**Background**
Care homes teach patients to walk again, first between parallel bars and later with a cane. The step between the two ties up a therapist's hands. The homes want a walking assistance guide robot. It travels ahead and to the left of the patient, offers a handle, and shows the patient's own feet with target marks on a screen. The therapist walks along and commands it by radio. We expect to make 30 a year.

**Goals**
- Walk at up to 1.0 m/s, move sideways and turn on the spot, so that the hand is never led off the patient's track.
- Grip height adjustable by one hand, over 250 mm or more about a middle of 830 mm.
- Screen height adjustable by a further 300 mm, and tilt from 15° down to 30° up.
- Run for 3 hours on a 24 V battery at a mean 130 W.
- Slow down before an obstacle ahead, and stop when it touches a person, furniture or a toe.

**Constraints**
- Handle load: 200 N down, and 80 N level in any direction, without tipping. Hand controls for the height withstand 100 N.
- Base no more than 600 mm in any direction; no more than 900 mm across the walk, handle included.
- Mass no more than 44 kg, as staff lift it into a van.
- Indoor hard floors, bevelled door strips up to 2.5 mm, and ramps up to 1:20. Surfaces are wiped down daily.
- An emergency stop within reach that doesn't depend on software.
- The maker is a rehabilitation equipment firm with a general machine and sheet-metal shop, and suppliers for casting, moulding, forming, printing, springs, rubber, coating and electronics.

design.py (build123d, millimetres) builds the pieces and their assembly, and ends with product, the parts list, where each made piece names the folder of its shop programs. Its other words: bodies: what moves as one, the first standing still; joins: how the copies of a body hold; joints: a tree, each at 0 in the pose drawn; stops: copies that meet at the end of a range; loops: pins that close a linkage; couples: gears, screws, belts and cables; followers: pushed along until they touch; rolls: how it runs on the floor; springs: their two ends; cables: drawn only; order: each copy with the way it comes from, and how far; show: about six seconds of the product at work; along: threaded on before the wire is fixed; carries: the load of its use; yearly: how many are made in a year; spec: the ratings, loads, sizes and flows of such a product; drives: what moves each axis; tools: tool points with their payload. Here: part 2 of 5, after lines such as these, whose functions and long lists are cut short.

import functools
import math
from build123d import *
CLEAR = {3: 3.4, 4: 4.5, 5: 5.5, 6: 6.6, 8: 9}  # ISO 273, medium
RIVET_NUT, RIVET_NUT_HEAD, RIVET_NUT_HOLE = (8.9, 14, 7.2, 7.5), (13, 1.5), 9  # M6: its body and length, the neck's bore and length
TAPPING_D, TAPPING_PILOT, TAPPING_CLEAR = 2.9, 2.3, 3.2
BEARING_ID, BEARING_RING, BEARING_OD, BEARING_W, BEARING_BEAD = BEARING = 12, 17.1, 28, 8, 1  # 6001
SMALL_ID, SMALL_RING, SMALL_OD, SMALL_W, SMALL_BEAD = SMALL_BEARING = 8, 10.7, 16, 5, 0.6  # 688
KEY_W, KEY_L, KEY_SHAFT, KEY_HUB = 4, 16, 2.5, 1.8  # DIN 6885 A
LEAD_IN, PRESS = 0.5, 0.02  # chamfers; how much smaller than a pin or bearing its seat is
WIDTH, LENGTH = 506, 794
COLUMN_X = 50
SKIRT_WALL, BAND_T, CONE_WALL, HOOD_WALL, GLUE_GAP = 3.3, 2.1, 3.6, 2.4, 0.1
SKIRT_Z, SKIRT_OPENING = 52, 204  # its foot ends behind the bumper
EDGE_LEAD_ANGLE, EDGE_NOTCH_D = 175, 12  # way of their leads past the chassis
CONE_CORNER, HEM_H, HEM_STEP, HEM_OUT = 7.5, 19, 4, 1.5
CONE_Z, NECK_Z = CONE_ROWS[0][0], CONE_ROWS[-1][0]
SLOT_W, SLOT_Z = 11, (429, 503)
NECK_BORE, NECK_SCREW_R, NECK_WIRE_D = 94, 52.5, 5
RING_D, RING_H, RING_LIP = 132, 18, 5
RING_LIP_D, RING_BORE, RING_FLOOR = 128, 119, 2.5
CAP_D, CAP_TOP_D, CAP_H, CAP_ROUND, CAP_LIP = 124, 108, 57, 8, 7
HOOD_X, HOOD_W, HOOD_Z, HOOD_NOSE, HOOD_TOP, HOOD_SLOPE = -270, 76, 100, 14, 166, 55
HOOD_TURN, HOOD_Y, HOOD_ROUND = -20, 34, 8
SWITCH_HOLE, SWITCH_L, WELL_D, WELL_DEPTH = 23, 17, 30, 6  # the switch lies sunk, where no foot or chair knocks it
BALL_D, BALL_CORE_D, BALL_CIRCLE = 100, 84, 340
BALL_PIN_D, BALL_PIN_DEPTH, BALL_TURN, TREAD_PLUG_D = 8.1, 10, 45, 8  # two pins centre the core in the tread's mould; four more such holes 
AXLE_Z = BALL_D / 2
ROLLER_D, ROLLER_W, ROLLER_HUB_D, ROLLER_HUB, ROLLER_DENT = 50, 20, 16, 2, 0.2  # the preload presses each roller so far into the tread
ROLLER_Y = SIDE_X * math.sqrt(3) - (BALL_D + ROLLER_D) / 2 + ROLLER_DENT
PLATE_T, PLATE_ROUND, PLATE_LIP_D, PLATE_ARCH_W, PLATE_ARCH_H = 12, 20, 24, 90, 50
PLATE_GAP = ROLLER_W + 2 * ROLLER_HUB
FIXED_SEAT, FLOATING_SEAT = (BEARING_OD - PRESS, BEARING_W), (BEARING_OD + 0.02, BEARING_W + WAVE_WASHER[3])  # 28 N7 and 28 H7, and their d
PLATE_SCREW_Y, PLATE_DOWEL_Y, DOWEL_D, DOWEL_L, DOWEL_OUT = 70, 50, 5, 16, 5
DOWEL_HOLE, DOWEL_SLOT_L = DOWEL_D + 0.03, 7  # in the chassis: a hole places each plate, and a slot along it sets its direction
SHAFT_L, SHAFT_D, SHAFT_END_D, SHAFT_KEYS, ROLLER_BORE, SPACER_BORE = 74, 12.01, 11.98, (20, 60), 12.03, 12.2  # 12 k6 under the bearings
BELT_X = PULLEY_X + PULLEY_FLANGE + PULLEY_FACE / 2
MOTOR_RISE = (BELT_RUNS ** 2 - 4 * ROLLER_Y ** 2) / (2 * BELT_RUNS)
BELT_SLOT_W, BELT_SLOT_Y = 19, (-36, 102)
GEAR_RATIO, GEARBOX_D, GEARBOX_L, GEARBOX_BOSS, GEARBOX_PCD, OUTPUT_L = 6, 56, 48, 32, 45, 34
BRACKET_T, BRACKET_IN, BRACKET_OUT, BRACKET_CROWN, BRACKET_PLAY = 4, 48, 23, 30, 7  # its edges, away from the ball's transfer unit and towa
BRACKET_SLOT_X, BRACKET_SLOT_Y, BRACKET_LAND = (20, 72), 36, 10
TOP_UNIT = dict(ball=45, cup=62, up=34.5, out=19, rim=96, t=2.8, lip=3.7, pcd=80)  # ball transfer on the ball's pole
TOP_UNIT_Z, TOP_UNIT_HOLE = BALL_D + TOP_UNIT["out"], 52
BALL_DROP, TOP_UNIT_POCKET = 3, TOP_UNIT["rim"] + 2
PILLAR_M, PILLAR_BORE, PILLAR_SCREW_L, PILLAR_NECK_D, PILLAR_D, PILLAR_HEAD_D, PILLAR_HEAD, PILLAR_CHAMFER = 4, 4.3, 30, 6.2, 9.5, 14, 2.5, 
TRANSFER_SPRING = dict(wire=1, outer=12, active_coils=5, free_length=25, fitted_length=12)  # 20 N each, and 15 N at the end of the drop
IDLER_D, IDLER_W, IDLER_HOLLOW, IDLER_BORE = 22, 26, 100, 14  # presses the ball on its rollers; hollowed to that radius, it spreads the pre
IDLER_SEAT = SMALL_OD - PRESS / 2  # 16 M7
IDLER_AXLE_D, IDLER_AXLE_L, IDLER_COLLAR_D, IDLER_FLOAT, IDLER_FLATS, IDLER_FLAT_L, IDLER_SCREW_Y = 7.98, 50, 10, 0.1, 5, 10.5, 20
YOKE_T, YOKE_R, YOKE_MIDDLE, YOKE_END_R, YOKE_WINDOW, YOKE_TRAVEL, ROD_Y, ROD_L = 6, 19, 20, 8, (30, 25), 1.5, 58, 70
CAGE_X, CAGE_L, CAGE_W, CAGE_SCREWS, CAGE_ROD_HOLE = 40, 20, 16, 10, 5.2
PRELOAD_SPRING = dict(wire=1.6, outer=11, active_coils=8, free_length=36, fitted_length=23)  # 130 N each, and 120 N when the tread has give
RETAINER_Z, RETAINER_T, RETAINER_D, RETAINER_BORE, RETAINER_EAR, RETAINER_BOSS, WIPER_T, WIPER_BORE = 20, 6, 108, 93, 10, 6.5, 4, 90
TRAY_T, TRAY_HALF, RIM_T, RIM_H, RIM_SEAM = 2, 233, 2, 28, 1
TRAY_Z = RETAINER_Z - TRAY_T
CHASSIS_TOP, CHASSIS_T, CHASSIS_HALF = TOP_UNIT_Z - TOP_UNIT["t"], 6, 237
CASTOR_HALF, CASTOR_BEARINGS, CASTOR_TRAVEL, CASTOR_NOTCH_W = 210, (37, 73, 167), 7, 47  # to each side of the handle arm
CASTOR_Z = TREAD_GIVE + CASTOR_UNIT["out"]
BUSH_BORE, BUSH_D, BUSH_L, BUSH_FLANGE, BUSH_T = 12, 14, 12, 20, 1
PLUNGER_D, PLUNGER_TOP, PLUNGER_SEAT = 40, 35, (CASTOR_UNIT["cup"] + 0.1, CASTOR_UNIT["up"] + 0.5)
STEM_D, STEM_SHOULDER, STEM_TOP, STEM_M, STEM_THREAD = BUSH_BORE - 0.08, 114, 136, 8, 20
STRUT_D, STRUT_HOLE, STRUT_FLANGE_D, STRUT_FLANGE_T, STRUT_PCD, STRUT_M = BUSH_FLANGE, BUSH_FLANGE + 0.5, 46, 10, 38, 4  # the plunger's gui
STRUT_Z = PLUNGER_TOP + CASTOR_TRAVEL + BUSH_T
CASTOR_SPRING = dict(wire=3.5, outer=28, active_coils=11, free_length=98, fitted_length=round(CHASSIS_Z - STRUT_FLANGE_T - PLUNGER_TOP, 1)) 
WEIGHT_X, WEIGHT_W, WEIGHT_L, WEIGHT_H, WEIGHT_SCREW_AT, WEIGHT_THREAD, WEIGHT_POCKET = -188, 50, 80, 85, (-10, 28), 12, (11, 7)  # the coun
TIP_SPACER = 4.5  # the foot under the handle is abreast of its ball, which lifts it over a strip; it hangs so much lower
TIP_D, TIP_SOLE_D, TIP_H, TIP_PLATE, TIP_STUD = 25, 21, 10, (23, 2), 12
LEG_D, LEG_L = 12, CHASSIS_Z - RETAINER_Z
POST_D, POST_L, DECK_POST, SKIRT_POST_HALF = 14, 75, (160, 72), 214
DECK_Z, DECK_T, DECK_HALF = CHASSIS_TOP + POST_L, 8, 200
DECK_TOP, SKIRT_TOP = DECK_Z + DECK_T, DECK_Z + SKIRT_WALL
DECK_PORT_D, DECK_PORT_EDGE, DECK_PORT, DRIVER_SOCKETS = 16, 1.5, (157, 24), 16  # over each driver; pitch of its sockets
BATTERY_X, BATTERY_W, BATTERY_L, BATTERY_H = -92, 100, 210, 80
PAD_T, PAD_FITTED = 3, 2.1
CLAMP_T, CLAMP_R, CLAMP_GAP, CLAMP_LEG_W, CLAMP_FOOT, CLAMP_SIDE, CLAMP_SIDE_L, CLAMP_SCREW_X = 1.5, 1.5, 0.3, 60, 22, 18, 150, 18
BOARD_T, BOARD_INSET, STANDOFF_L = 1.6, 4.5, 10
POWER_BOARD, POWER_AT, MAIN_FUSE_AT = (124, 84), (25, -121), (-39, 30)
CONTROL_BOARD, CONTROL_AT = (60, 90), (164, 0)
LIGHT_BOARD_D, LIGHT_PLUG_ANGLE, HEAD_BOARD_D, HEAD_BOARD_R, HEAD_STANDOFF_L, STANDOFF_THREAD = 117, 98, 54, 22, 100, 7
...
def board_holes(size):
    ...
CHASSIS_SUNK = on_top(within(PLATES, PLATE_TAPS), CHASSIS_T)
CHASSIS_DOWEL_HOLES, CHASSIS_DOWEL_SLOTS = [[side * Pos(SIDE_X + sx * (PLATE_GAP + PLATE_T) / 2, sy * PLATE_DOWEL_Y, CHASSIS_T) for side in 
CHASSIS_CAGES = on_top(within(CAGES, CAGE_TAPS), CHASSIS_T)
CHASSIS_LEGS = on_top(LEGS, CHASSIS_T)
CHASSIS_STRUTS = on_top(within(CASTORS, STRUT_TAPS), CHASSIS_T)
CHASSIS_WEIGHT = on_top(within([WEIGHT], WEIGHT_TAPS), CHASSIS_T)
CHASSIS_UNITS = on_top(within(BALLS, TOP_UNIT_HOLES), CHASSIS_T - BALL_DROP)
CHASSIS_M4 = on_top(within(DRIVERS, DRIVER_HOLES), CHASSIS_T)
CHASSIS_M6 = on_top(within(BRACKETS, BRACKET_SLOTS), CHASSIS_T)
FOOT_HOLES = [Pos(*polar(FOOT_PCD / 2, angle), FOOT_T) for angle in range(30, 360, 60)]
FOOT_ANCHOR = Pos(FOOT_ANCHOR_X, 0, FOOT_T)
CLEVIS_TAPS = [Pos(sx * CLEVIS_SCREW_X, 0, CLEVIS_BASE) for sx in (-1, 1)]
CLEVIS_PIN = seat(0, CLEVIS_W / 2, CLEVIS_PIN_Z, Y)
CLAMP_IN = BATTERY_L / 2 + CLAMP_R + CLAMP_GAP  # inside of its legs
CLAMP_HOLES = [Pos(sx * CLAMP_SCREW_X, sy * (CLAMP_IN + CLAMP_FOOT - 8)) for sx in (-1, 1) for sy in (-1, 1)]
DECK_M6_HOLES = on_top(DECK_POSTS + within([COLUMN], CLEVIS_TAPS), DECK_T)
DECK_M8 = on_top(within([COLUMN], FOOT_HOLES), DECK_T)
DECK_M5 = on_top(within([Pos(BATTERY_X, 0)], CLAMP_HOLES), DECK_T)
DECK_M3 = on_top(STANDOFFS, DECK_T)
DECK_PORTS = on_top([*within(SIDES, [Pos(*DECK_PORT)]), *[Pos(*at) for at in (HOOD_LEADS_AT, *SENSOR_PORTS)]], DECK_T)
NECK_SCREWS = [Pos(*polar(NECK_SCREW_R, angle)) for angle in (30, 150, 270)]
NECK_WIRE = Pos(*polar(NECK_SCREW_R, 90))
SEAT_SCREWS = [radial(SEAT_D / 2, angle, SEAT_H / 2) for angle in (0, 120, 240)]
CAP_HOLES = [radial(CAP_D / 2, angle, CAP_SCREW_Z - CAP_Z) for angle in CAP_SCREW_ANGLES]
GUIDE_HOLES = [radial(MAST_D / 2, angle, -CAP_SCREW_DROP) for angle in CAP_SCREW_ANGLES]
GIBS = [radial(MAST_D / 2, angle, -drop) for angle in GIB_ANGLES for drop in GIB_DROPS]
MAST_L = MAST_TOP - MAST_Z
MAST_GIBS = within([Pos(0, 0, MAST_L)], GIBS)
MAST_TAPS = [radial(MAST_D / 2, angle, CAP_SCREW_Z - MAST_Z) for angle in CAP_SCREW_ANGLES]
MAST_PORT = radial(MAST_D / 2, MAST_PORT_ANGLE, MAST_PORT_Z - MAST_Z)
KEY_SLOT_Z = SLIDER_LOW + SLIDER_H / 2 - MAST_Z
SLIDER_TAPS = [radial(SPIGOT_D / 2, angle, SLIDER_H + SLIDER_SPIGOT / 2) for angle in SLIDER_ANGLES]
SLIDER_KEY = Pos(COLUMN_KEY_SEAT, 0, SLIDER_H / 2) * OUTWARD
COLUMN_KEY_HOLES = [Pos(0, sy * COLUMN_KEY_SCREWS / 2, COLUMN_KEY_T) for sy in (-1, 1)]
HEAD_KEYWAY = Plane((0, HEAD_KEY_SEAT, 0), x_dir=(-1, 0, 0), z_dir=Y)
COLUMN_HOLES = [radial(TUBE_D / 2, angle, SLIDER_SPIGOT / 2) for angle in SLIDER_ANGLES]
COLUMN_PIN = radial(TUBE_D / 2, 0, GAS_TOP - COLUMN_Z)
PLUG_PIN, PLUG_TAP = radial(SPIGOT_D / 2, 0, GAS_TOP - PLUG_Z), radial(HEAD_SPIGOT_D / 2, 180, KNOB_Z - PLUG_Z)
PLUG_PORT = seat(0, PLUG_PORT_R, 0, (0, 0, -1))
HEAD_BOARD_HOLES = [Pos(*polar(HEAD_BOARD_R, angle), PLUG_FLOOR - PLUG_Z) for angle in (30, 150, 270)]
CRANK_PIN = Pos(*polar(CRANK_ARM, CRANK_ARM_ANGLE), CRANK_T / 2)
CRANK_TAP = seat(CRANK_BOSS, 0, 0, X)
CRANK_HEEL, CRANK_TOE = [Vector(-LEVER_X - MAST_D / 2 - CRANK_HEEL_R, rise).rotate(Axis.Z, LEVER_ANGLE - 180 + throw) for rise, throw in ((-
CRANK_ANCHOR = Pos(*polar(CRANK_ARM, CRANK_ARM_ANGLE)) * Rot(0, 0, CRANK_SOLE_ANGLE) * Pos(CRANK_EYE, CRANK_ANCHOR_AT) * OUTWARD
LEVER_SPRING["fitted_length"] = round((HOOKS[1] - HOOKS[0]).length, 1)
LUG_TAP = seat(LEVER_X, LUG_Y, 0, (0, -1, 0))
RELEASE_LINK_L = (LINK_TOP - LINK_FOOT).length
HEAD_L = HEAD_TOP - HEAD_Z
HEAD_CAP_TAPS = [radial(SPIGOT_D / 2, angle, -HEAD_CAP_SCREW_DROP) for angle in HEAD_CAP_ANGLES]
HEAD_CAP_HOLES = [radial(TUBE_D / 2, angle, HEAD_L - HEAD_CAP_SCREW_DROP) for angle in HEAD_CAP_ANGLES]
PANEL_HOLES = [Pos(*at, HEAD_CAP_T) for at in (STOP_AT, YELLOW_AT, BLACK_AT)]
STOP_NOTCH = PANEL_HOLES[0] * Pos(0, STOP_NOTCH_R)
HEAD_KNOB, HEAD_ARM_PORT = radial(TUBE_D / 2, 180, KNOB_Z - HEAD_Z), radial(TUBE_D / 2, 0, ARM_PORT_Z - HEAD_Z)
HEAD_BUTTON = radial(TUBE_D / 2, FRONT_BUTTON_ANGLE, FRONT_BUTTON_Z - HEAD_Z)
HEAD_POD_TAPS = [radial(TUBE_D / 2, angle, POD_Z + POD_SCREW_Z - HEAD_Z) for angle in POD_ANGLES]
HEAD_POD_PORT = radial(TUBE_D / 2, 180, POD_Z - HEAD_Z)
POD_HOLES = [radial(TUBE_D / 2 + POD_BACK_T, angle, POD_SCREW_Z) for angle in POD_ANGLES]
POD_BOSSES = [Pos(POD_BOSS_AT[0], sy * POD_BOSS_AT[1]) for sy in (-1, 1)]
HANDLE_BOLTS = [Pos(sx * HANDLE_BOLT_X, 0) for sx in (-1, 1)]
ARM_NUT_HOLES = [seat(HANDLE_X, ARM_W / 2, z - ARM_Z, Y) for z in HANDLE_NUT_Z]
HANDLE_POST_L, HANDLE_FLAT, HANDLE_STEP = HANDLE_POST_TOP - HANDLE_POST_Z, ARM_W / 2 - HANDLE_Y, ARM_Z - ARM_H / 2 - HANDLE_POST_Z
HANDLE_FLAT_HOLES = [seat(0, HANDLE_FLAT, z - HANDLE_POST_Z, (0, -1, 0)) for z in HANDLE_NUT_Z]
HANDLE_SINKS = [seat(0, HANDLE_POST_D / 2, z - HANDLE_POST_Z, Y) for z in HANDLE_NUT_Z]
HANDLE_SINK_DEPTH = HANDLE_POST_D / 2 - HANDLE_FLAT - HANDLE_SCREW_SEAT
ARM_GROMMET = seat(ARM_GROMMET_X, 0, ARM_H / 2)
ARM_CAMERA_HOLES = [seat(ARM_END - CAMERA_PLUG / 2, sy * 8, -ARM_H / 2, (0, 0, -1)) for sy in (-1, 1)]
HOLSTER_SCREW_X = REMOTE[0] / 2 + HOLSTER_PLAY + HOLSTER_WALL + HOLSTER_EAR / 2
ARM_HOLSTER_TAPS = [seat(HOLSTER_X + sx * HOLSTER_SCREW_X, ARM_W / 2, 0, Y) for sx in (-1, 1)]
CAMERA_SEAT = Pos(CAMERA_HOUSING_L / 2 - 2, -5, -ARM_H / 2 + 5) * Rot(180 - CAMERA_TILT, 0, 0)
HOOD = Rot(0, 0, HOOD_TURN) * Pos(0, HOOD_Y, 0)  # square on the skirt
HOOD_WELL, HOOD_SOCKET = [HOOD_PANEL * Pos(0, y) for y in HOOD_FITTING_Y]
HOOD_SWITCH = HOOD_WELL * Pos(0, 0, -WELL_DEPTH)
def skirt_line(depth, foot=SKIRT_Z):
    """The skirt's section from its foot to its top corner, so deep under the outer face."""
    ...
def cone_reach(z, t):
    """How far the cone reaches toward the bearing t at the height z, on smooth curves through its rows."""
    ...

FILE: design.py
def cone_section(z, depth):
    reach = lambda t: cone_reach(z, t) - depth * math.hypot(1, (cone_reach(z + 2, t) - cone_reach(z - 2, t)) / 4)
    points = []
    for t in (k * math.pi / 12 for k in range(24)):
        h, lean = reach(t), (reach(t + 0.01) - reach(t - 0.01)) / 0.02
        points.append(Vector(h * math.cos(t) - lean * math.sin(t), h * math.sin(t) + lean * math.cos(t), z))
    return Wire([Edge.make_spline(points, periodic=True, parameters=list(range(25)))])


@functools.cache
def cone_body(depth):
    """All that lies so deep under the cone's outer face, drawn on below its rim."""
    hem, top = CONE_Z + HEM_H - depth / 5, NECK_Z - depth
    foot = hem + HEM_STEP
    with BuildPart() as body:
        add(Solid.make_loft([cone_section(foot + (top - foot) * k / 17, depth) for k in range(18)]))
        add(Solid.make_loft([cone_section(CONE_Z - 23, depth - HEM_OUT), cone_section(hem, depth - HEM_OUT), cone_section(foot, depth)], ruled=True))  # the hem stiffens the rim
        with BuildSketch(Plane.XZ.shift_origin((COLUMN_X, 0, 0))):
            rim = cone_reach(top, math.pi / 2) - depth
            outline((rim - CONE_CORNER, top + 1), (rim - CONE_CORNER, top), (rim + 0.2, top, CONE_CORNER - depth), (rim + 3, top - 2 * CONE_CORNER), (rim + 3, top + 1))
        revolve(axis=Axis((COLUMN_X, 0, 0), Z), mode=Mode.SUBTRACT)  # rounds the neck's edge
    return body.part


def lever_slot():
    with BuildSketch() as slot:
        with Locations((0, sum(SLOT_Z) / 2)):
            SlotOverall(SLOT_Z[1] - SLOT_Z[0], SLOT_W, rotation=90)
    return slot.sketch


def make_cone():
    """For the battery and the fuses it slides 250 up the raised column, once the lever's rod and the neck's five screws are out."""
    with BuildPart() as cone:
        add(cone_body(0))
        add(cone_body(CONE_WALL), mode=Mode.SUBTRACT)
        split(bisect_by=Plane.XY.offset(CONE_Z))
        neck = COLUMN * Pos(0, 0, NECK_Z + 1)
        drilled([neck], NECK_BORE, 2 * CONE_WALL)
        drilled(within([neck], NECK_SCREWS), CLEAR[3], 2 * CONE_WALL)
        drilled([neck * NECK_WIRE], NECK_WIRE_D, 2 * CONE_WALL)
        with BuildSketch(Plane.YZ):
            add(lever_slot())
        extrude(amount=-WIDTH / 2, mode=Mode.SUBTRACT)
    return cone.part


def hood_body(depth):
    brow = HOOD_X + (HOOD_TOP - HOOD_Z - HOOD_NOSE) / math.tan(math.radians(HOOD_SLOPE))
    back, (shift, drop) = brow + HOOD_W / 2, [depth * math.tan(math.radians(turn / 2)) for turn in (HOOD_SLOPE, 90 - HOOD_SLOPE)]
    with BuildPart() as body:
        with BuildSketch(Plane.XZ):
            outline((HOOD_X + depth, HOOD_Z + depth), (back, HOOD_Z + depth), (back, HOOD_TOP - depth), (brow + shift, HOOD_TOP - depth, 12 - depth), (HOOD_X + depth, HOOD_Z + HOOD_NOSE - drop, 12 - depth))
        extrude(amount=HOOD_W / 2 - depth, both=True)
        fillet(body.edges().filter_by(lambda e: abs(e.center().Y) > 1 and e.center().X < back - 1 and e.center().Z > HOOD_Z + depth + 1), HOOD_ROUND - depth)
    return body.part


def make_hood():
    """Bonded to the skirt; it carries the main switch and the charging socket."""
    with BuildPart() as hood:
        add(hood_body(0))
        add(hood_body(HOOD_WALL), mode=Mode.SUBTRACT)
        add(HOOD.inverse() * round_the_base(*skirt_line(-1.5 * GLUE_GAP), (SKIRT_OPENING / 2, SKIRT_TOP), (SKIRT_OPENING / 2, SKIRT_Z)), mode=Mode.SUBTRACT)
        with Locations(HOOD_WELL * Pos(0, 0, -HOOD_WALL / 2)):
            Cylinder(WELL_D / 2 + HOOD_WALL, WELL_DEPTH + HOOD_WALL / 2, align=DOWN)
        drilled([HOOD_WELL], WELL_D, WELL_DEPTH)
        drilled([HOOD_SWITCH], SWITCH_HOLE, HOOD_WALL)
        drilled([HOOD_SOCKET], 12.2, HOOD_WALL)
    return hood.part


def make_neck_seat():
    """Set on the mast; the cone hangs on it."""
    with BuildPart() as collar:
        Cylinder(SEAT_D / 2, SEAT_H, align=UP)
        Hole((MAST_D + 0.4) / 2)
        chamfer(collar.edges().filter_by(GeomType.CIRCLE), LEAD_IN)
        drilled(on_top(NECK_SCREWS, SEAT_H), 3, SEAT_H)
        drilled(on_top([NECK_WIRE], SEAT_H), NECK_WIRE_D, SEAT_H)
        drilled(SEAT_SCREWS, 5, SEAT_D / 4)
    return collar.part


def make_neck_ring():
    with BuildPart() as ring:
        with BuildSketch(Plane.XZ):
            outline((NECK_BORE / 2, 0), (RING_LIP_D / 2, 0), (RING_LIP_D / 2, -RING_LIP), (RING_D / 2, -RING_LIP, 1), (RING_D / 2, RING_H, 4),
                    (RING_BORE / 2, RING_H), (RING_BORE / 2, RING_FLOOR), (NECK_BORE / 2, RING_FLOOR))
        revolve(axis=Axis.Z)
        drilled(on_top(NECK_SCREWS, RING_FLOOR), CLEAR[3], RING_FLOOR)
        drilled(on_top([NECK_WIRE], RING_FLOOR), NECK_WIRE_D, RING_FLOOR)
    return ring.part


def make_neck_cap():
    bore, mouth = MAST_D / 2 + 0.2, TUBE_D / 2 + 0.75
    with BuildPart() as cap:
        with BuildSketch(Plane.XZ):
            outline((bore + 1, 0), (CAP_D / 2, 0), (CAP_TOP_D / 2, CAP_H, CAP_ROUND), (mouth, CAP_H), (mouth, CAP_H - CAP_LIP), (bore, CAP_H - CAP_LIP), (bore, 1))
        revolve(axis=Axis.Z)
        drilled(CAP_HOLES, CAP_SCREW_SINK, CAP_D / 2 - CAP_SCREW_R)
        drilled(CAP_HOLES, CLEAR[3], CAP_D / 4)
    return cap.part


# ---------------------------------------------------------------- chassis and ball drive
def chassis_blank():
    with BuildSketch() as blank:
        add(trilobe(CHASSIS_HALF))
        with Locations(*BALLS):
            Circle(TOP_UNIT_HOLE / 2, mode=Mode.SUBTRACT)
        with Locations(*CASTORS):
            Circle(STRUT_HOLE / 2, mode=Mode.SUBTRACT)
        with Locations(*within(SIDES, [Pos(BELT_X, sum(BELT_SLOT_Y) / 2)])):
            RectangleRounded(BELT_SLOT_W, BELT_SLOT_Y[1] - BELT_SLOT_Y[0], 4, mode=Mode.SUBTRACT)
        with Locations(*DECK_POSTS, *SKIRT_POSTS):
            Circle(CLEAR[6] / 2, mode=Mode.SUBTRACT)
        with Locations(EDGE_NOTCH):
            Circle(EDGE_NOTCH_D / 2, mode=Mode.SUBTRACT)
    return blank.sketch


def dowel_slots():
    with BuildSketch() as slots:
        with Locations(*within(CHASSIS_DOWEL_SLOTS, [Pos(0, 0, -CHASSIS_T)])):
            SlotOverall(DOWEL_SLOT_L, DOWEL_HOLE, rotation=90)
    return slots.sketch


def make_chassis():
    with BuildPart() as chassis:
        extrude(chassis_blank(), CHASSIS_T, dir=Z)
        drilled(on_top(BALLS, CHASSIS_T), TOP_UNIT_POCKET, BALL_DROP)
        drilled(CHASSIS_UNITS, PILLAR_BORE, CHASSIS_T)
        countersunk(CHASSIS_SUNK, 5, CHASSIS_T)
        countersunk(CHASSIS_STRUTS, STRUT_M, CHASSIS_T)
        drilled(CHASSIS_DOWEL_HOLES, DOWEL_HOLE, CHASSIS_T)
        extrude(dowel_slots(), CHASSIS_T, dir=Z, mode=Mode.SUBTRACT)
        for places, m in ((CHASSIS_CAGES, 5), (CHASSIS_LEGS + CHASSIS_WEIGHT, 6)):
            drilled(places, CLEAR[m], CHASSIS_T)
        for places, m in ((CHASSIS_M4, 4), (CHASSIS_M6, 6)):
            drilled(places, m, CHASSIS_T)
    return chassis.part


def plate_outline():
    end, arch = ROLLER_Y + PLATE_ROUND, PLATE_ARCH_W / 2
    half = [(arch, PLATE_ARCH_H - PLATE_ROUND, 16), (arch, -PLATE_ROUND, 10), (end, -PLATE_ROUND, PLATE_ROUND), (end, PLATE_TOP)]
    with BuildSketch() as shape:
        outline(*half, *[(-x, *rest) for x, *rest in half[::-1]])
    return shape.sketch


PLATE_SEATS = [Pos(sx * ROLLER_Y, 0) for sx in (-1, 1)]


def bearing_plate(bore, depth):
    """Two face each other under each side of the triangle; the bearing seats open toward the rollers."""
    with BuildPart() as plate:
        extrude(plate_outline(), PLATE_T, dir=(0, 0, -1))
        drilled(PLATE_SEATS, bore, depth)
        drilled(PLATE_SEATS, PLATE_LIP_D, PLATE_T)
        chamfer(rings(plate, bore, 0), LEAD_IN)
        tapped(PLATE_TAPS, 5, 12)
        drilled(PLATE_PINS, DOWEL_D - PRESS, DOWEL_L - DOWEL_OUT + 1)
        drilled(PLATE_PINS, DOWEL_D - 0.2, DOWEL_L - DOWEL_OUT + 3)
    return plate.part


def make_roller_plate():
    """The inner one locates the shafts. Its bearings are tight on both rings, and so have C3 clearance."""
    return bearing_plate(*FIXED_SEAT)


def make_floating_plate():
    """The outer one slides on by hand; its bearings float on wave washers, so the dowels alone set the spacing."""
    return bearing_plate(*FLOATING_SEAT)


def make_roller():
    with BuildPart() as roller:
        Cylinder(ROLLER_D / 2, ROLLER_W, align=UP)
        Hole(ROLLER_BORE / 2)
        chamfer(rings(roller, ROLLER_D), 1)
        chamfer(rings(roller, ROLLER_BORE), LEAD_IN)
        Box(BEARING_ID / 2 + KEY_HUB, KEY_W, 3 * ROLLER_W, align=(Align.MIN, Align.CENTER, Align.CENTER), mode=Mode.SUBTRACT)
    return roller.part


def make_roller_spacer():
    """Bears on the inner ring only."""
    with BuildPart() as spacer:
        Cylinder(ROLLER_HUB_D / 2, ROLLER_HUB, align=UP)
        Hole(SPACER_BORE / 2)
    return spacer.part


SHAFT_SEATS = [(0, BEARING_W), (BEARING_W + ROLLER_HUB, 2 * BEARING_W + PLATE_GAP + 1)]  # ground


def make_roller_shaft(stock=0):
    """stock: what the lathe leaves on the seats."""
    r, end, seat_end = SHAFT_D / 2 + stock, SHAFT_END_D / 2, 2 * BEARING_W + PLATE_GAP
    with BuildPart() as shaft:
        with BuildSketch(Plane.XZ):
            outline((0, 0), (SHAFT_D / 2 - LEAD_IN, 0), (r, LEAD_IN + stock), (r, BEARING_W), (ROLLER_HUB_D / 2, BEARING_W), (ROLLER_HUB_D / 2, BEARING_W + ROLLER_HUB), (r, BEARING_W + ROLLER_HUB),
                    (r, seat_end), (end, seat_end + 1), (end, SHAFT_L - LEAD_IN), (end - LEAD_IN, SHAFT_L), (0, SHAFT_L))
        revolve(axis=Axis.Z)
        with BuildSketch(Plane.YZ.offset(BEARING_ID / 2 - KEY_SHAFT)):
            with Locations(*[(0, z) for z in SHAFT_KEYS]):
                SlotOverall(KEY_L, KEY_W, rotation=90)
        extrude(amount=KEY_W, mode=Mode.SUBTRACT)
    return shaft.part


def bracket_face(foot):
    """The upright of a motor bracket, from the height foot."""
    centre = AXLE_Z + MOTOR_RISE - CHASSIS_TOP
    with BuildSketch() as face:
        outline((-BRACKET_IN, foot), (BRACKET_OUT, foot), (BRACKET_OUT, centre + BRACKET_CROWN, 12), (-BRACKET_OUT, centre + BRACKET_CROWN, 12), (-BRACKET_IN, centre - 15, 15))
        with Locations((0, centre)):
            Circle(GEARBOX_BOSS / 2 + 0.2, mode=Mode.SUBTRACT)
    return face.sketch


def bracket_foot(edge):
    """Its foot, up to x = edge, reaches round the transfer unit's flange; the slots let the motor slide to tension the belt."""
    (near, far), land = BRACKET_SLOT_X, BRACKET_LAND
    with BuildSketch() as foot:
        outline((edge, -BRACKET_IN), (edge, BRACKET_OUT), (3 * land - far, BRACKET_OUT, 10), (0.8 * land - far, BRACKET_IN, 4), (-far - land, BRACKET_IN, 4), (-far - land, BRACKET_OUT, 10), (-near - land, -BRACKET_IN, 4))
        with Locations(*BRACKET_SLOTS):
            SlotCenterToCenter(BRACKET_PLAY, CLEAR[6], rotation=90, mode=Mode.SUBTRACT)
    return foot.sketch

BRACKET_HOLES = within([OUTWARD * Pos(0, AXLE_Z + MOTOR_RISE - CHASSIS_TOP, BRACKET_T)], GEARBOX_TAPS)


def make_motor_bracket():
    with BuildPart() as bracket:
        extrude(bracket_foot(-BRACKET_T), BRACKET_T, dir=Z)
        with BuildSketch(Plane.YZ):
            add(bracket_face(2 * BRACKET_T))
        extrude(amount=BRACKET_T)
        with BuildSketch(Plane.XY.offset(2 * BRACKET_T)) as bend:
            with Locations((0, -BRACKET_IN)):
                Rectangle(BRACKET_T, BRACKET_IN + BRACKET_OUT, align=(Align.MIN, Align.MIN))
        revolve(bend.sketch, Axis((-BRACKET_T, 0, 2 * BRACKET_T), Y), 90)
        drilled(BRACKET_HOLES, CLEAR[5], BRACKET_T)
    return bracket.part


def make_ball_core():
    with BuildPart() as core:
        Sphere(BALL_CORE_D / 2)
        drilled(CORE_PINS + CORE_KEYS, BALL_PIN_D, BALL_PIN_DEPTH)
    return core.part


def make_ball_tread():
    """Polyurethane of 90 Shore A, pressed and cured in one piece on the primed core, whose four holes it fills. Its supports bear on it with 4.2 MPa at most."""
    with BuildPart() as tread:
        Sphere(BALL_D / 2)
        add(make_ball_core(), mode=Mode.SUBTRACT)
        Hole(BALL_PIN_D / 2)
    return tread.part


TREAD_PLUG_L = (BALL_D - BALL_CORE_D) / 2 + BALL_PIN_DEPTH


def make_tread_plug():
    """Of the tread's own polyurethane; it is bonded into the hole that a pin of the mould leaves, and sanded flush."""
    with BuildPart() as plug:
        Cylinder(TREAD_PLUG_D / 2, TREAD_PLUG_L, align=UP)
        with Locations((0, 0, TREAD_PLUG_L - BALL_D / 2)):
            Sphere(BALL_D / 2, mode=Mode.INTERSECT)
    return plug.part


def coil(spring):
    with BuildPart() as wound:
        Cylinder(spring["outer"] / 2, spring["fitted_length"], align=UP)
        Hole(spring["outer"] / 2 - spring["wire"])
    return wound.part


PILLAR_NECK = BALL_DROP + TOP_UNIT["t"]
PILLAR_L = PILLAR_NECK + TRANSFER_SPRING["fitted_length"] + PILLAR_HEAD


def make_transfer_pillar():
    """The transfer unit's flange slides on its neck and stops on its shoulder; its head seats the spring."""
    with BuildPart() as pillar:
        Cylinder(PILLAR_NECK_D / 2, PILLAR_NECK, align=UP)
        chamfer(rings(pillar.part, PILLAR_NECK_D, 0), PILLAR_CHAMFER)
        with Locations((0, 0, PILLAR_L)):
            Cylinder(PILLAR_D / 2, PILLAR_L - PILLAR_NECK, align=DOWN)
            Cylinder(PILLAR_HEAD_D / 2, PILLAR_HEAD, align=DOWN)
        Hole(PILLAR_BORE / 2)
    return pillar.part


def make_transfer_spring():
    return coil(TRANSFER_SPRING)


def make_cage_post():
    with BuildPart() as post:
        Box(CAGE_L, CAGE_W, CAGE_H, align=UP)
        tapped(CAGE_TAPS, 5, 12)
        tapped([CAGE_FOOT_TAP], 5, 11)
        drilled([CAGE_ROD], CAGE_ROD_HOLE, CAGE_L)
    return post.part


def yoke_blank():
    hub = YOKE_MIDDLE / 2
    with BuildSketch() as blank:
        belted((ROD_Y, 0, YOKE_END_R), (hub, 0, YOKE_R), (-hub, 0, YOKE_R), (-ROD_Y, 0, YOKE_END_R), (-hub, 0, YOKE_R), (hub, 0, YOKE_R))
        RectangleRounded(*YOKE_WINDOW, 1, mode=Mode.SUBTRACT)
    return blank.sketch


def make_yoke():
    """Two springs pull it inward, so that its idler presses the ball on both rollers."""
    with BuildPart() as yoke:
        extrude(yoke_blank(), YOKE_T, dir=Z)
        countersunk(YOKE_HOLES, 5, YOKE_T)
        drilled(YOKE_TAPS, 3, YOKE_T)
    return yoke.part


def make_idler():
    """It runs on the ball's equator, which moves only up and down, whichever way the ball rolls."""
    end = IDLER_W / 2
    rim, bore = IDLER_D / 2 + IDLER_HOLLOW - math.sqrt(IDLER_HOLLOW ** 2 - end ** 2), IDLER_SEAT
    with BuildPart() as idler:
        with BuildSketch(Plane.XZ):
            with BuildLine():
                Polyline((rim, end), (IDLER_BORE / 2, end), (IDLER_BORE / 2, -end), (rim, -end))
                ThreePointArc((rim, -end), (IDLER_D / 2, 0), (rim, end))
            make_face()
        revolve(axis=Axis.Z)
        drilled([seat(0, 0, sz * end, (0, 0, sz)) for sz in (-1, 1)], bore, SMALL_W)
        chamfer([*rings(idler, bore, end), *rings(idler, bore, -end)], LEAD_IN)
    return idler.part


def make_idler_axle(flats=True):
    """Its collar lies between the two inner rings, and its flats on the yoke."""
    with BuildPart() as axle:
        Cylinder(IDLER_AXLE_D / 2, IDLER_AXLE_L)
        chamfer(axle.edges().filter_by(GeomType.CIRCLE), LEAD_IN)
        Cylinder(IDLER_COLLAR_D / 2, IDLER_W - 2 * SMALL_W - IDLER_FLOAT)
        if flats:
            with Locations(*[(sx * IDLER_FLATS, 0, sz * IDLER_AXLE_L / 2) for sx in (-1, 1) for sz in (-1, 1)]):
                Box(IDLER_FLATS, IDLER_COLLAR_D, 2 * IDLER_FLAT_L, mode=Mode.SUBTRACT)
            drilled(IDLER_HOLES, CLEAR[3], IDLER_FLATS)
    return axle.part


def make_preload_spring():
    return coil(PRELOAD_SPRING)


def retainer_blank():
    with BuildSketch() as blank:
        belted((CAGE_X, ROD_Y, RETAINER_EAR), (0, 0, RETAINER_D / 2), (CAGE_X, -ROD_Y, RETAINER_EAR), (RETAINER_TAP.position.X, 0, RETAINER_BOSS))
        Circle(RETAINER_BORE / 2, mode=Mode.SUBTRACT)
        with Locations((CAGE_X, ROD_Y), (CAGE_X, -ROD_Y)):
            Circle(CLEAR[5] / 2, mode=Mode.SUBTRACT)
    return blank.sketch


def make_retainer():
    """Keeps the ball in when the robot is lifted, and carries the lobe's foot."""
    with BuildPart() as retainer:
        extrude(retainer_blank(), RETAINER_T, dir=Z)
        drilled([RETAINER_TAP], 6, RETAINER_T)
    return retainer.part


def make_foot_spacer():
    with BuildPart() as spacer:
        Cylinder(TIP_PLATE[0] / 2, TIP_SPACER, align=UP)
        Hole(CLEAR[6] / 2)
    return spacer.part


def wiper_blank():
    with BuildSketch() as blank:
        Circle(RETAINER_D / 2)
        Circle(WIPER_BORE / 2, mode=Mode.SUBTRACT)
    return blank.sketch


def make_wiper():
    """Self-adhesive felt on the retainer; its lip stays on the ball when the tread gives under load."""
    with BuildPart() as wiper:
        extrude(wiper_blank(), WIPER_T, dir=Z)
    return wiper.part


def tray_notches():
    with BuildSketch() as notches:
        with Locations(*within(CASTORS, [Pos(CASTOR_NOTCH_W / 4, 0)])):
            SlotCenterToCenter(CASTOR_NOTCH_W / 2, CASTOR_NOTCH_W)
    return notches.sketch


def tray_blank():
    with BuildSketch() as blank:
        add(trilobe(TRAY_HALF))
        for places, d in ((BALLS, RETAINER_BORE), (on_top(CAGES, 0), CLEAR[5]), (LEGS + LOBE_TIPS, CLEAR[6])):
            with Locations(*places):
                Circle(d / 2, mode=Mode.SUBTRACT)
        add(tray_notches(), mode=Mode.SUBTRACT)
    return blank.sketch


def make_undertray():
    """Keeps toes and fingers from the belts. The castors stand in its notches, whose lower edges are broken."""
    notches = tray_notches()
    with BuildPart() as tray:
        extrude(tray_blank(), TRAY_T, dir=Z)
        chamfer([edge for edge in tray.edges().group_by(Axis.Z)[0] if notches.distance_to(edge @ 0.5) < LEAD_IN], LEAD_IN)
    return tray.part


def round_the_tray(half, z, width, depth, gap, corner=None):
    """A strip that stands out from that half width, with a gap between its ends."""
    rounded = [corner] if corner else []
    with BuildPart() as strip:
        add(round_the_base((half, z), (half + depth, z, *rounded), (half + depth, z + width, *rounded), (half, z + width)))
        with Locations(at_bearing(half, EDGE_LEAD_ANGLE)):
            Box(4 * depth, gap, 4 * (z + width), mode=Mode.SUBTRACT)
    return strip.part


def make_tray_rim():
    """Stitch-welded round the undertray from below, between the feet and the castors; it covers the sheet's edge and backs both safety edges."""
    return round_the_tray(TRAY_HALF, TRAY_Z, RIM_H, RIM_T, RIM_SEAM)


def pillar(d, length, m, depth):
    """A round bar with a thread in each end."""
    with BuildPart() as bar:
        Cylinder(d / 2, length, align=UP)
        chamfer(bar.edges().filter_by(GeomType.CIRCLE), LEAD_IN)
        tapped([seat(0, 0, length), seat(0, 0, 0, (0, 0, -1))], m, depth)
    return bar.part


POST_THREAD = 15


def make_anti_tip_leg():
    return pillar(LEG_D, LEG_L, 6, POST_THREAD)


def make_post():
    return pillar(POST_D, POST_L, 6, POST_THREAD)


def make_castor_guide():
    """Its flange lies under the chassis and seats the spring; a bush is pressed into each end."""
    with BuildPart() as guide:
        with Locations((0, 0, CHASSIS_T)):
            Cylinder(STRUT_D / 2, CHASSIS_TOP - STRUT_Z, align=DOWN)
        Cylinder(STRUT_FLANGE_D / 2, STRUT_FLANGE_T, align=DOWN)
        Hole((BUSH_D - PRESS) / 2)
        levels = guide.edges().filter_by(GeomType.CIRCLE).group_by(Axis.Z)
        chamfer(levels[0] + levels[-1], LEAD_IN)
        drilled(STRUT_TAPS, STRUT_M, STRUT_FLANGE_T)
    return guide.part


PLUNGER_H, STEM_H, PLUNGER_L = [z - CASTOR_Z for z in (PLUNGER_TOP, STEM_SHOULDER, STEM_TOP)]


def make_castor_plunger():
    """The castor's cup is set in its head with retaining compound. On a flat table the first nut is let out until the castor touches, then a quarter turn more, and the second locks it."""
    with BuildPart() as plunger:
        for d, height in ((PLUNGER_D, PLUNGER_H), (STEM_D, STEM_H), (STEM_M, PLUNGER_L)):
            Cylinder(d / 2, height, align=UP)
        drilled([seat(0, 0, 0, (0, 0, -1))], *PLUNGER_SEAT)
        chamfer([*rings(plunger, PLUNGER_SEAT[0], 0), *rings(plunger, PLUNGER_D, PLUNGER_H), *rings(plunger, STEM_D, STEM_H)], LEAD_IN)
        chamfer(rings(plunger, STEM_M, PLUNGER_L), 2 * LEAD_IN)
    return plunger.part


def make_castor_spring():
    return coil(CASTOR_SPRING)


def make_counterweight():
    """Hangs under the chassis, opposite the handle arm and the screen, and takes up half of their moment. Its pocket goes over the head of a post's screw."""
    with BuildPart() as weight:
        Box(WEIGHT_W, WEIGHT_L, WEIGHT_H, align=DOWN)
        tapped(WEIGHT_TAPS, 6, WEIGHT_THREAD)
        drilled([WEIGHT_SEAT], *WEIGHT_POCKET)
    return weight.part


def deck_blank():
    with BuildSketch() as blank:
        add(trilobe(DECK_HALF))
        with Locations(*on_top(DECK_PORTS, 0)):
            Circle(DECK_PORT_D / 2 - 1, mode=Mode.SUBTRACT)
    return blank.sketch


def make_deck():
    with BuildPart() as deck:
        extrude(deck_blank(), DECK_T, dir=Z)
        drilled(DECK_PORTS, DECK_PORT_D, DECK_T)
        chamfer(rings(deck, DECK_PORT_D), DECK_PORT_EDGE)  # spares the cables
        drilled(DECK_M6_HOLES, CLEAR[6], DECK_T)
        for places, m in ((DECK_M8, 8), (DECK_M5, 5), (DECK_M3, 3)):
            drilled(places, m, DECK_T)
    return deck.part


CLAMP_H, CLAMP_HALF = BATTERY_H + PAD_FITTED, BATTERY_W / 2 + CLAMP_GAP


def make_battery_clamp():
    """A hat over the battery's length, with a flange down each side."""
    t, r, top, leg, toe = CLAMP_T, CLAMP_R, CLAMP_H + CLAMP_T, CLAMP_IN, CLAMP_IN + CLAMP_FOOT
    hat = [(leg, CLAMP_H, r), (leg, 0, r + t), (toe, 0), (toe, t), (leg + t, t, r), (leg + t, top, r + t)]
    side = [(CLAMP_HALF, CLAMP_H, r), (CLAMP_HALF, top - CLAMP_SIDE), (CLAMP_HALF + t, top - CLAMP_SIDE), (CLAMP_HALF + t, top, r + t)]
    with BuildPart() as clamp:
        for plane, half, width in ((Plane.YZ, hat, CLAMP_LEG_W), (Plane.XZ, side, CLAMP_SIDE_L)):
            with BuildSketch(plane):
                outline(*half, *[(-u, *rest) for u, *rest in half[::-1]])
            extrude(amount=width / 2, both=True)
        drilled(on_top(CLAMP_HOLES, t), CLEAR[5], t)
    return clamp.part


def make_battery_pad():
    with BuildPart() as pad:
        with BuildSketch():
            RectangleRounded(CLAMP_LEG_W, BATTERY_L - 20, 5)
        extrude(amount=PAD_T)
    return pad.part


def board(size):
    with BuildPart() as bare:
        with BuildSketch():
            Rectangle(*size)
            with Locations(*board_holes(size)):
                Circle(1.6, mode=Mode.SUBTRACT)
        extrude(amount=BOARD_T)
    return bare.part


def make_power_board():
    with BuildPart() as bare:
        add(board(POWER_BOARD))
        drilled([Pos(*MAIN_FUSE_AT, BOARD_T)], 2.4, BOARD_T)  # for the peg of the fuse's holder
    return bare.part


def make_control_board():
    return board(CONTROL_BOARD)


def make_head_board():
    """Where the coiled cable of the column ends. It stands 65 under the head's rim, where the head's leads are plugged in before the cap goes on."""
    with BuildPart() as bare:
        Cylinder(HEAD_BOARD_D / 2, BOARD_T, align=UP)
        drilled(on_top(HEAD_BOARD_HOLES, BOARD_T), 3.2, BOARD_T)
    return bare.part


def make_light_board():
    with BuildPart() as bare:
        Cylinder(LIGHT_BOARD_D / 2, BOARD_T, align=UP)
        Hole(NECK_BORE / 2)
        drilled(on_top(NECK_SCREWS, BOARD_T), 3.2, BOARD_T)
        drilled(on_top([NECK_WIRE], BOARD_T), NECK_WIRE_D, BOARD_T)
    return bare.part


# ---------------------------------------------------------------- mast and column
def tube(d, wall, length):
    Cylinder(d / 2, length, align=UP)
    Cylinder(d / 2 - wall, length, align=UP, mode=Mode.SUBTRACT)


def foot_blank():
    with BuildSketch() as blank:
        Circle(FOOT_D / 2)
        Circle(MAST_BORE / 2, mode=Mode.SUBTRACT)
        with Locations((-FOOT_NOTCH / 2, 0)):
            RectangleRounded(FOOT_NOTCH, MAST_WINDOW_W, 5, mode=Mode.SUBTRACT)  # passes the gas spring's lever
    return blank.sketch


def make_mast_foot():
    with BuildPart() as foot:
        extrude(foot_blank(), FOOT_T, dir=Z)
        drilled([Pos(0, 0, FOOT_T)], FOOT_RECESS_D, FOOT_RECESS)  # centres the mast
        drilled(FOOT_HOLES, CLEAR[8], FOOT_T)
        drilled([FOOT_ANCHOR], ANCHOR_M, FOOT_T)
    return foot.part


def key_slot():
    """The column's key runs in it; its ends are the stops."""
    return upright_slot(STROKE + COLUMN_KEY_L, KEY_SLOT_W, KEY_SLOT_Z + STROKE / 2)


def mast_window():
    return upright_slot(2 * MAST_WINDOW_H, MAST_WINDOW_W)


def make_mast():
    with BuildPart() as mast:
        tube(MAST_D, MAST_WALL, MAST_L)
        for cut, way in ((key_slot(), 1), (mast_window(), -1)):
            with BuildSketch(Plane.YZ):
                add(cut)
            extrude(amount=way * MAST_D, mode=Mode.SUBTRACT)
        drilled(MAST_TAPS, 3, 2 * MAST_WALL)
        drilled(MAST_GIBS, 4, 2 * MAST_WALL)
        drilled([MAST_PORT], MAST_PORT_D, 2 * MAST_WALL)
    return mast.part


def lug_outline():
    with BuildSketch() as shape:
        outline((LEVER_X - LUG_NOSE, LUG_Y, 2), (0, LUG_Y), (0, LUG_Y + LUG_T), (LEVER_X - LUG_NOSE, LUG_Y + LUG_T, 2))
        Circle(MAST_D / 2, mode=Mode.SUBTRACT)
    return shape.sketch


def make_lever_lug():
    with BuildPart() as lug:
        extrude(lug_outline(), LUG_H / 2, both=True)
        drilled([LUG_TAP], 6, LUG_T)
    return lug.part


def crank_outline():
    eye, heel, toe = polar(CRANK_ARM, CRANK_ARM_ANGLE), CRANK_HEEL, CRANK_TOE
    with BuildSketch() as shape:
        belted((toe.X, toe.Y, CRANK_HEEL_R), (CRANK_BOSS - 1, 1 - CRANK_BOSS_W / 2, 1), (CRANK_BOSS - 1, CRANK_BOSS_W / 2 - 1, 1), (*eye, CRANK_EYE), (heel.X, heel.Y, CRANK_HEEL_R))
    return shape.sketch


def make_lever_crank():
    with BuildPart() as crank:
        extrude(crank_outline(), CRANK_T / 2, both=True)
        Hole((CRANK_PIVOT + LINK_PLAY) / 2)
        tapped([CRANK_PIN], 3, 8)
        tapped([CRANK_TAP], LEVER_ROD_D, LEVER_THREAD + 2)
        tapped([CRANK_ANCHOR], ANCHOR_M, ANCHOR_THREAD + 1.5)
    return crank.part


def make_lever_spring():
    """Hooked between the crank and the mast's foot, it holds the lever down and the column locked."""
    return coil(LEVER_SPRING)


LEVER_ROD_L = LEVER_KNOB_AT - CRANK_BOSS + 2 * LEVER_THREAD


def make_lever_rod():
    with BuildPart() as rod:
        Cylinder(LEVER_ROD_D / 2, LEVER_ROD_L, align=UP)
        chamfer(rod.edges().filter_by(GeomType.CIRCLE), LEAD_IN)
    return rod.part


def make_lever_knob():
    r, neck = LEVER_KNOB_D / 2, LEVER_KNOB_NECK / 2
    with BuildPart() as knob:
        with BuildSketch(Plane.XZ):
            outline((0, 0), (neck, 0), (r + 1, LEVER_KNOB_L - 12, 18), (r - 4, LEVER_KNOB_L, 7), (0, LEVER_KNOB_L))
        revolve(axis=Axis.Z)
        tapped([seat(0, 0, 0, (0, 0, -1))], LEVER_ROD_D, LEVER_THREAD + 2)
    return knob.part


def link_blank(length, width):
    with BuildSketch() as blank:
        with Locations((length / 2, 0)):
            SlotCenterToCenter(length, width)
    return blank.sketch


RELEASE_LINK_HOLES = [Pos(x, 0, RELEASE_LINK_T) for x in (0, RELEASE_LINK_L)]


def make_release_link():
    with BuildPart() as link:
        extrude(link_blank(RELEASE_LINK_L, RELEASE_LINK_W), RELEASE_LINK_T, dir=Z)
        drilled(RELEASE_LINK_HOLES, 4 + 2 * LINK_PLAY, RELEASE_LINK_T)
    return link.part


CLEVIS_GAP = GAS_HEAD[1] + 0.4


def make_clevis():
    with BuildPart() as clevis:
        with BuildSketch():
            RectangleRounded(CLEVIS_W, CLEVIS_W, 3)
        extrude(amount=CLEVIS_H)
        with Locations((0, 0, CLEVIS_BASE)):
            Box(CLEVIS_W, CLEVIS_GAP, CLEVIS_H, align=UP, mode=Mode.SUBTRACT)
        drilled(CLEVIS_TAPS, 6, CLEVIS_BASE)
        drilled([CLEVIS_PIN], GAS_PIN - PRESS, CLEVIS_W)
    return clevis.part


SLIDER_POCKET = SLIDER_KEY * upright_slot(COLUMN_KEY_L + COLUMN_KEY_PLAY, KEY_SLOT_W)
SLIDER_KEY_TAPS = within([SLIDER_KEY], COLUMN_KEY_HOLES)


def make_slider():
    """The column's lower guide, which runs greased in the mast's honed bore; its play leaves the laminate room to swell with heat and damp."""
    with BuildPart() as slider:
        Cylinder(SLIDER_D / 2, SLIDER_H, align=UP)
        Cylinder(SPIGOT_D / 2, SLIDER_H + SLIDER_SPIGOT, align=UP)
        Hole(SLIDER_BORE / 2)
        chamfer([*rings(slider, SLIDER_D), *rings(slider, SLIDER_BORE), *rings(slider, SPIGOT_D, SLIDER_H + SLIDER_SPIGOT)], 1)
        drilled(SLIDER_TAPS, 4, SPIGOT_D / 4)
        extrude(SLIDER_POCKET, COLUMN_KEY_T, dir=X, mode=Mode.SUBTRACT)
        drilled(SLIDER_KEY_TAPS, 5, SLIDER_D / 3)
    return slider.part


def column_key_outline():
    return upright_slot(COLUMN_KEY_L, KEY_SLOT_W - COLUMN_KEY_PLAY)


def make_column_key():
    with BuildPart() as key:
        extrude(column_key_outline(), COLUMN_KEY_T, dir=Z)
        drilled(COLUMN_KEY_HOLES, CLEAR[5], COLUMN_KEY_T)
    return key.part


def make_top_guide():
    """Slit, so that the gib screws close it on the column until that just slides."""
    with BuildPart() as guide:
        Cylinder(MAST_D / 2, GUIDE_FLANGE, align=UP)
        Cylinder(GUIDE_D / 2, GUIDE_L - GUIDE_FLANGE, align=DOWN)
        Hole(GUIDE_BORE / 2)
        chamfer([*rings(guide, GUIDE_BORE), *rings(guide, GUIDE_D, GUIDE_FLANGE - GUIDE_L)], 1)
        drilled(GUIDE_HOLES, CLEAR[4], MAST_D / 4)
        drilled(GIBS, GIB_SEAT_D, GIB_L)
        Box(MAST_D, GUIDE_SLIT, 2 * GUIDE_L, align=(Align.MAX, Align.CENTER, Align.CENTER), mode=Mode.SUBTRACT)
    return guide.part


def make_column():
    with BuildPart() as column:
        tube(TUBE_D, TUBE_WALL, HEAD_Z - COLUMN_Z)
        drilled(COLUMN_HOLES, CLEAR[4], 2 * TUBE_WALL)
        drilled([COLUMN_PIN], GAS_PIN + 0.1, 2 * TUBE_WALL)
    return column.part


PLUG_KEYWAY = HEAD_KEYWAY * upright_slot(PARALLEL_KEY_L, PARALLEL_KEY_B - PRESS, HEAD_KEY_Z - PLUG_Z)


def make_column_plug():
    """Takes the gas spring's eye below, and carries the head above."""
    length = PLUG_TOP - PLUG_Z
    with BuildPart() as plug:
        Cylinder(SPIGOT_D / 2, length, align=UP)
        with Locations((0, 0, HEAD_Z - PLUG_Z + 1)):
            Cone(SPIGOT_D / 2, HEAD_SPIGOT_D / 2, 1, align=DOWN)
            Cylinder(HEAD_SPIGOT_D / 2, PLUG_TOP - HEAD_Z - 1, align=UP)
        Hole(PLUG_BORE / 2)
        drilled([Pos(0, 0, length)], PLUG_HOLLOW, PLUG_TOP - PLUG_FLOOR)
        chamfer([*rings(plug, SPIGOT_D, 0), *rings(plug, HEAD_SPIGOT_D, length), *rings(plug, PLUG_BORE, 0), *rings(plug, PLUG_HOLLOW, length)], 1)
        drilled([PLUG_PORT], PLUG_PORT_D, PLUG_FLOOR - PLUG_Z)
        drilled([PLUG_PIN], GAS_PIN - PRESS, SPIGOT_D)
        drilled([PLUG_TAP], 6, SPIGOT_D / 4)
        tapped(HEAD_BOARD_HOLES, 3, 7)
        extrude(PLUG_KEYWAY, PARALLEL_KEY_H, dir=Y, mode=Mode.SUBTRACT)
    return plug.part


# ---------------------------------------------------------------- head and handle
HEAD_SEAT_L = PLUG_TOP - HEAD_Z + 2
HEAD_SLOT = HEAD_KEYWAY * upright_slot(2 * HEAD_SLOT_L, PARALLEL_KEY_B + HEAD_KEY_PLAY)


def make_head_tube():
    with BuildPart() as head:
        tube(TUBE_D, TUBE_WALL, HEAD_L)
        drilled([Pos(0, 0, HEAD_SEAT_L)], HEAD_SEAT, HEAD_SEAT_L)
        extrude(HEAD_SLOT, TUBE_D / 4, dir=Y, mode=Mode.SUBTRACT)
        for places, d in (([HEAD_KNOB], CLEAR[6]), ([HEAD_ARM_PORT], ARM_PORT_D), ([HEAD_BUTTON], BARREL_D), (HEAD_POD_TAPS, 3), ([HEAD_POD_PORT], POD_PORT_D), (HEAD_CAP_HOLES, CLEAR[3])):
            drilled(places, d, 3 * TUBE_WALL)
    return head.part

def make_head_cap():
    with BuildPart() as cap:
        with BuildSketch(Plane.XZ):
            outline((0, 0), (HEAD_CAP_BORE / 2, 0), (HEAD_CAP_BORE / 2, -HEAD_CAP_SPIGOT), (SPIGOT_D / 2 - LEAD_IN, -HEAD_CAP_SPIGOT), (SPIGOT_D / 2, LEAD_IN - HEAD_CAP_SPIGOT),
                    (SPIGOT_D / 2, 0), (TUBE_D / 2, 0), (TUBE_D / 2, HEAD_CAP_T, HEAD_CAP_ROUND), (0, HEAD_CAP_T))
        revolve(axis=Axis.Z)
        drilled(PANEL_HOLES, PANEL_HOLE, HEAD_CAP_T)  # for 16 mm panel buttons
        drilled([STOP_NOTCH], STOP_NOTCH_D, HEAD_CAP_T)
        drilled(HEAD_CAP_TAPS, 3, 2 * TUBE_WALL)
    return cap.part


def make_pod_base():
    """The pod is the radio's window in the metal head."""
    with BuildPart() as base:
        with BuildSketch(Plane.XZ.shift_origin((POD_X, 0, 0))):
            outline((0, -POD_BASE_H), (POD_FOOT_R, -POD_BASE_H), (POD_R, -3, 5), (POD_R, 0), (POD_R - POD_WALL, 0), (POD_R - POD_WALL, -2), (POD_FOOT_R - 1, POD_WALL - POD_BASE_H), (0, POD_WALL - POD_BASE_H))
        revolve(axis=Axis((POD_X, 0, 0), Z))
        with BuildSketch(Plane.XY.offset(1 - POD_BASE_H)):
            Circle(TUBE_D / 2 + POD_BACK_T)
            Rectangle(TUBE_D, POD_BACK_W, align=(Align.MAX, Align.CENTER), mode=Mode.INTERSECT)
        extrude(amount=POD_BASE_H + POD_BACK_H - 1)
        Cylinder(TUBE_D / 2, 4 * POD_COVER_H, mode=Mode.SUBTRACT)
        with Locations(*POD_BOSSES):
            Cylinder(POD_BOSS_D / 2, POD_BASE_H - 1, align=DOWN)
        drilled(under(POD_BOSSES, -POD_BASE_H), 6, POD_SINK)
        drilled(POD_BOSSES, TAPPING_CLEAR, POD_BASE_H)
        drilled(POD_HOLES, CLEAR[3], 2 * POD_BACK_T)
        with Locations(radial(TUBE_D / 2 + POD_BACK_T, 180, 0)):
            Cylinder(POD_PORT_D / 2 - 0.3, POD_BACK_T + TUBE_WALL + 1, align=DOWN)  # lines the hole for the radio's lead
            Hole(POD_PORT_D / 2 - 2, 3 * POD_BACK_T)
    return base.part


def make_pod_cover():
    middle, axis = Plane.XZ.shift_origin((POD_X, 0, 0)), Axis((POD_X, 0, 0), Z)
    with BuildPart() as room:
        with BuildSketch(middle):
            outline((0, 0), (0, POD_COVER_H + 1), (3.5, POD_COVER_H + 1), (POD_R - POD_WALL, 7.5, 10 - POD_WALL), (POD_R - POD_WALL, 0))
        revolve(axis=axis)
        drilled(on_top(POD_BOSSES, POD_COVER_H), POD_BOSS_D, POD_COVER_H)
    with BuildPart() as cover:
        with BuildSketch(middle):
            outline((0, 0), (POD_R, 0), (POD_R, 9, 10), (4, POD_COVER_H + 4), (0, POD_COVER_H + 4))
        revolve(axis=axis)
        add(room.part, mode=Mode.SUBTRACT)
        drilled(under(POD_BOSSES, 0), TAPPING_PILOT, 9)
        Cylinder(TUBE_D / 2 + 0.2, 4 * POD_COVER_H, mode=Mode.SUBTRACT)
    return cover.part


def make_handle_arm():
    with BuildPart() as arm:
        with BuildSketch(Plane.YZ):
            RectangleRounded(ARM_W, ARM_H, ARM_ROUND)
            RectangleRounded(ARM_W - 2 * ARM_WALL, ARM_H - 2 * ARM_WALL, ARM_ROUND - ARM_WALL, mode=Mode.SUBTRACT)
        extrude(amount=ARM_END)
        Cylinder(TUBE_D / 2, 2 * ARM_H, mode=Mode.SUBTRACT)  # saddle on the head tube
        for places, d in ((ARM_NUT_HOLES, RIVET_NUT_HOLE), ([ARM_GROMMET], 12), (ARM_CAMERA_HOLES, TAPPING_CLEAR), (ARM_HOLSTER_TAPS, 3)):
            drilled(places, d, ARM_WALL)
    return arm.part


def make_camera_housing():
    """Closes the arm and aims the camera at the patient's feet."""
    with BuildPart() as housing:
        with BuildSketch(Plane.XY.offset(-ARM_H / 2)):
            outline((0, -ARM_W / 2), (CAMERA_HOUSING_L, -ARM_W / 2, 12), (CAMERA_HOUSING_L, ARM_W / 2, 12), (0, ARM_W / 2))
        extrude(amount=ARM_H)
        fillet(housing.edges().filter_by(lambda e: e.center().X > 1 and abs(e.center().Z) > 1), ARM_ROUND)
        with BuildSketch(Plane.YZ):
            RectangleRounded(ARM_W - 2 * ARM_WALL - 0.6, ARM_H - 2 * ARM_WALL - 0.6, 3)
        extrude(amount=-CAMERA_PLUG)
        chamfer(housing.faces().sort_by(Axis.X)[0].edges(), 1)
        drilled([CAMERA_SEAT * Pos(0, 0, 12)], CAMERA_D + 0.3, CAMERA_L + 12)
        drilled([CAMERA_SEAT], CAMERA_WAY - 4, CAMERA_L + 14)
        drilled([seat(-CAMERA_PLUG, 4, 14, (-1, 0, 0))], CAMERA_WAY, CAMERA_PLUG + CAMERA_HOUSING_L / 2 + 4)
        drilled([Pos(-ARM_END, 0, 0) * hole for hole in ARM_CAMERA_HOLES], TAPPING_PILOT, 12)
    return housing.part


def make_holster():
    """Holds the therapist's remote control."""
    wide, deep = REMOTE[0] + 2 * HOLSTER_PLAY, REMOTE[1] + 2 * HOLSTER_PLAY
    with BuildPart() as holster:
        Box(2 * HOLSTER_SCREW_X + HOLSTER_EAR, ARM_WALL, HOLSTER_H, align=(Align.CENTER, Align.MIN, Align.CENTER))
        with BuildSketch(Plane.XY.offset(-HOLSTER_H / 2)):
            half = wide / 2 + HOLSTER_WALL
            outline((-half, 0), (half, 0), (half, ARM_WALL + deep + HOLSTER_WALL, 6), (-half, ARM_WALL + deep + HOLSTER_WALL, 6))
        extrude(amount=HOLSTER_H)
        with BuildSketch(Plane.XY.offset(HOLSTER_WALL - HOLSTER_H / 2)):
            with Locations((0, ARM_WALL + deep / 2)):
                RectangleRounded(wide, deep, 3.6)
        extrude(amount=HOLSTER_H, mode=Mode.SUBTRACT)
        chamfer(holster.faces().sort_by(Axis.Z)[-1].inner_wires()[0].edges(), HOLSTER_FLARE)
        drilled([seat(sx * HOLSTER_SCREW_X, ARM_WALL, 0, Y) for sx in (-1, 1)], CLEAR[3], ARM_WALL)
    return holster.part


def make_handle_post():
    """Its flat lies on the arm and its step under it; the heads of two rivet nuts locate it."""
    with BuildPart() as post:
        Cylinder(HANDLE_POST_D / 2, HANDLE_POST_L, align=UP)
        chamfer(post.edges().filter_by(GeomType.CIRCLE), 2)
        with Locations((0, HANDLE_FLAT, HANDLE_STEP)):
            Box(HANDLE_POST_D, HANDLE_POST_D, HANDLE_POST_L, align=(Align.CENTER, Align.MAX, Align.MIN), mode=Mode.SUBTRACT)
        drilled(HANDLE_FLAT_HOLES, HANDLE_NUT_SEAT, RIVET_NUT_HEAD[1])
        drilled(HANDLE_SINKS, HANDLE_SCREW_SINK, HANDLE_SINK_DEPTH)
        drilled(HANDLE_SINKS, CLEAR[6], HANDLE_POST_D)
        tapped(under(HANDLE_BOLTS, 0), 6, HANDLE_THREAD)
    return post.part


def tee_outline():
    with BuildSketch() as shape:
        outline((-TEE_W / 2, -TEE_W / 2, TEE_ROUND), (TEE_W / 2, -TEE_W / 2, TEE_ROUND), (TEE_W / 2, -TEE_GAP / 2, 1), (-TEE_W / 2, -TEE_GAP / 2, 1))
        Circle(HOOP_D / 2, mode=Mode.SUBTRACT)
    return shape.sketch


TEE_HOLES = [seat(0, -TEE_W / 2, sz * HANDLE_BOLT_X, (0, -1, 0)) for sz in (-1, 1)]


def make_handle_tee():
    """One of two halves, which the handle's bolts draw shut on the hoops."""
    with BuildPart() as tee:
        extrude(tee_outline(), TEE_L / 2, both=True)
        drilled(TEE_HOLES, CLEAR[6], TEE_W / 2)
    return tee.part
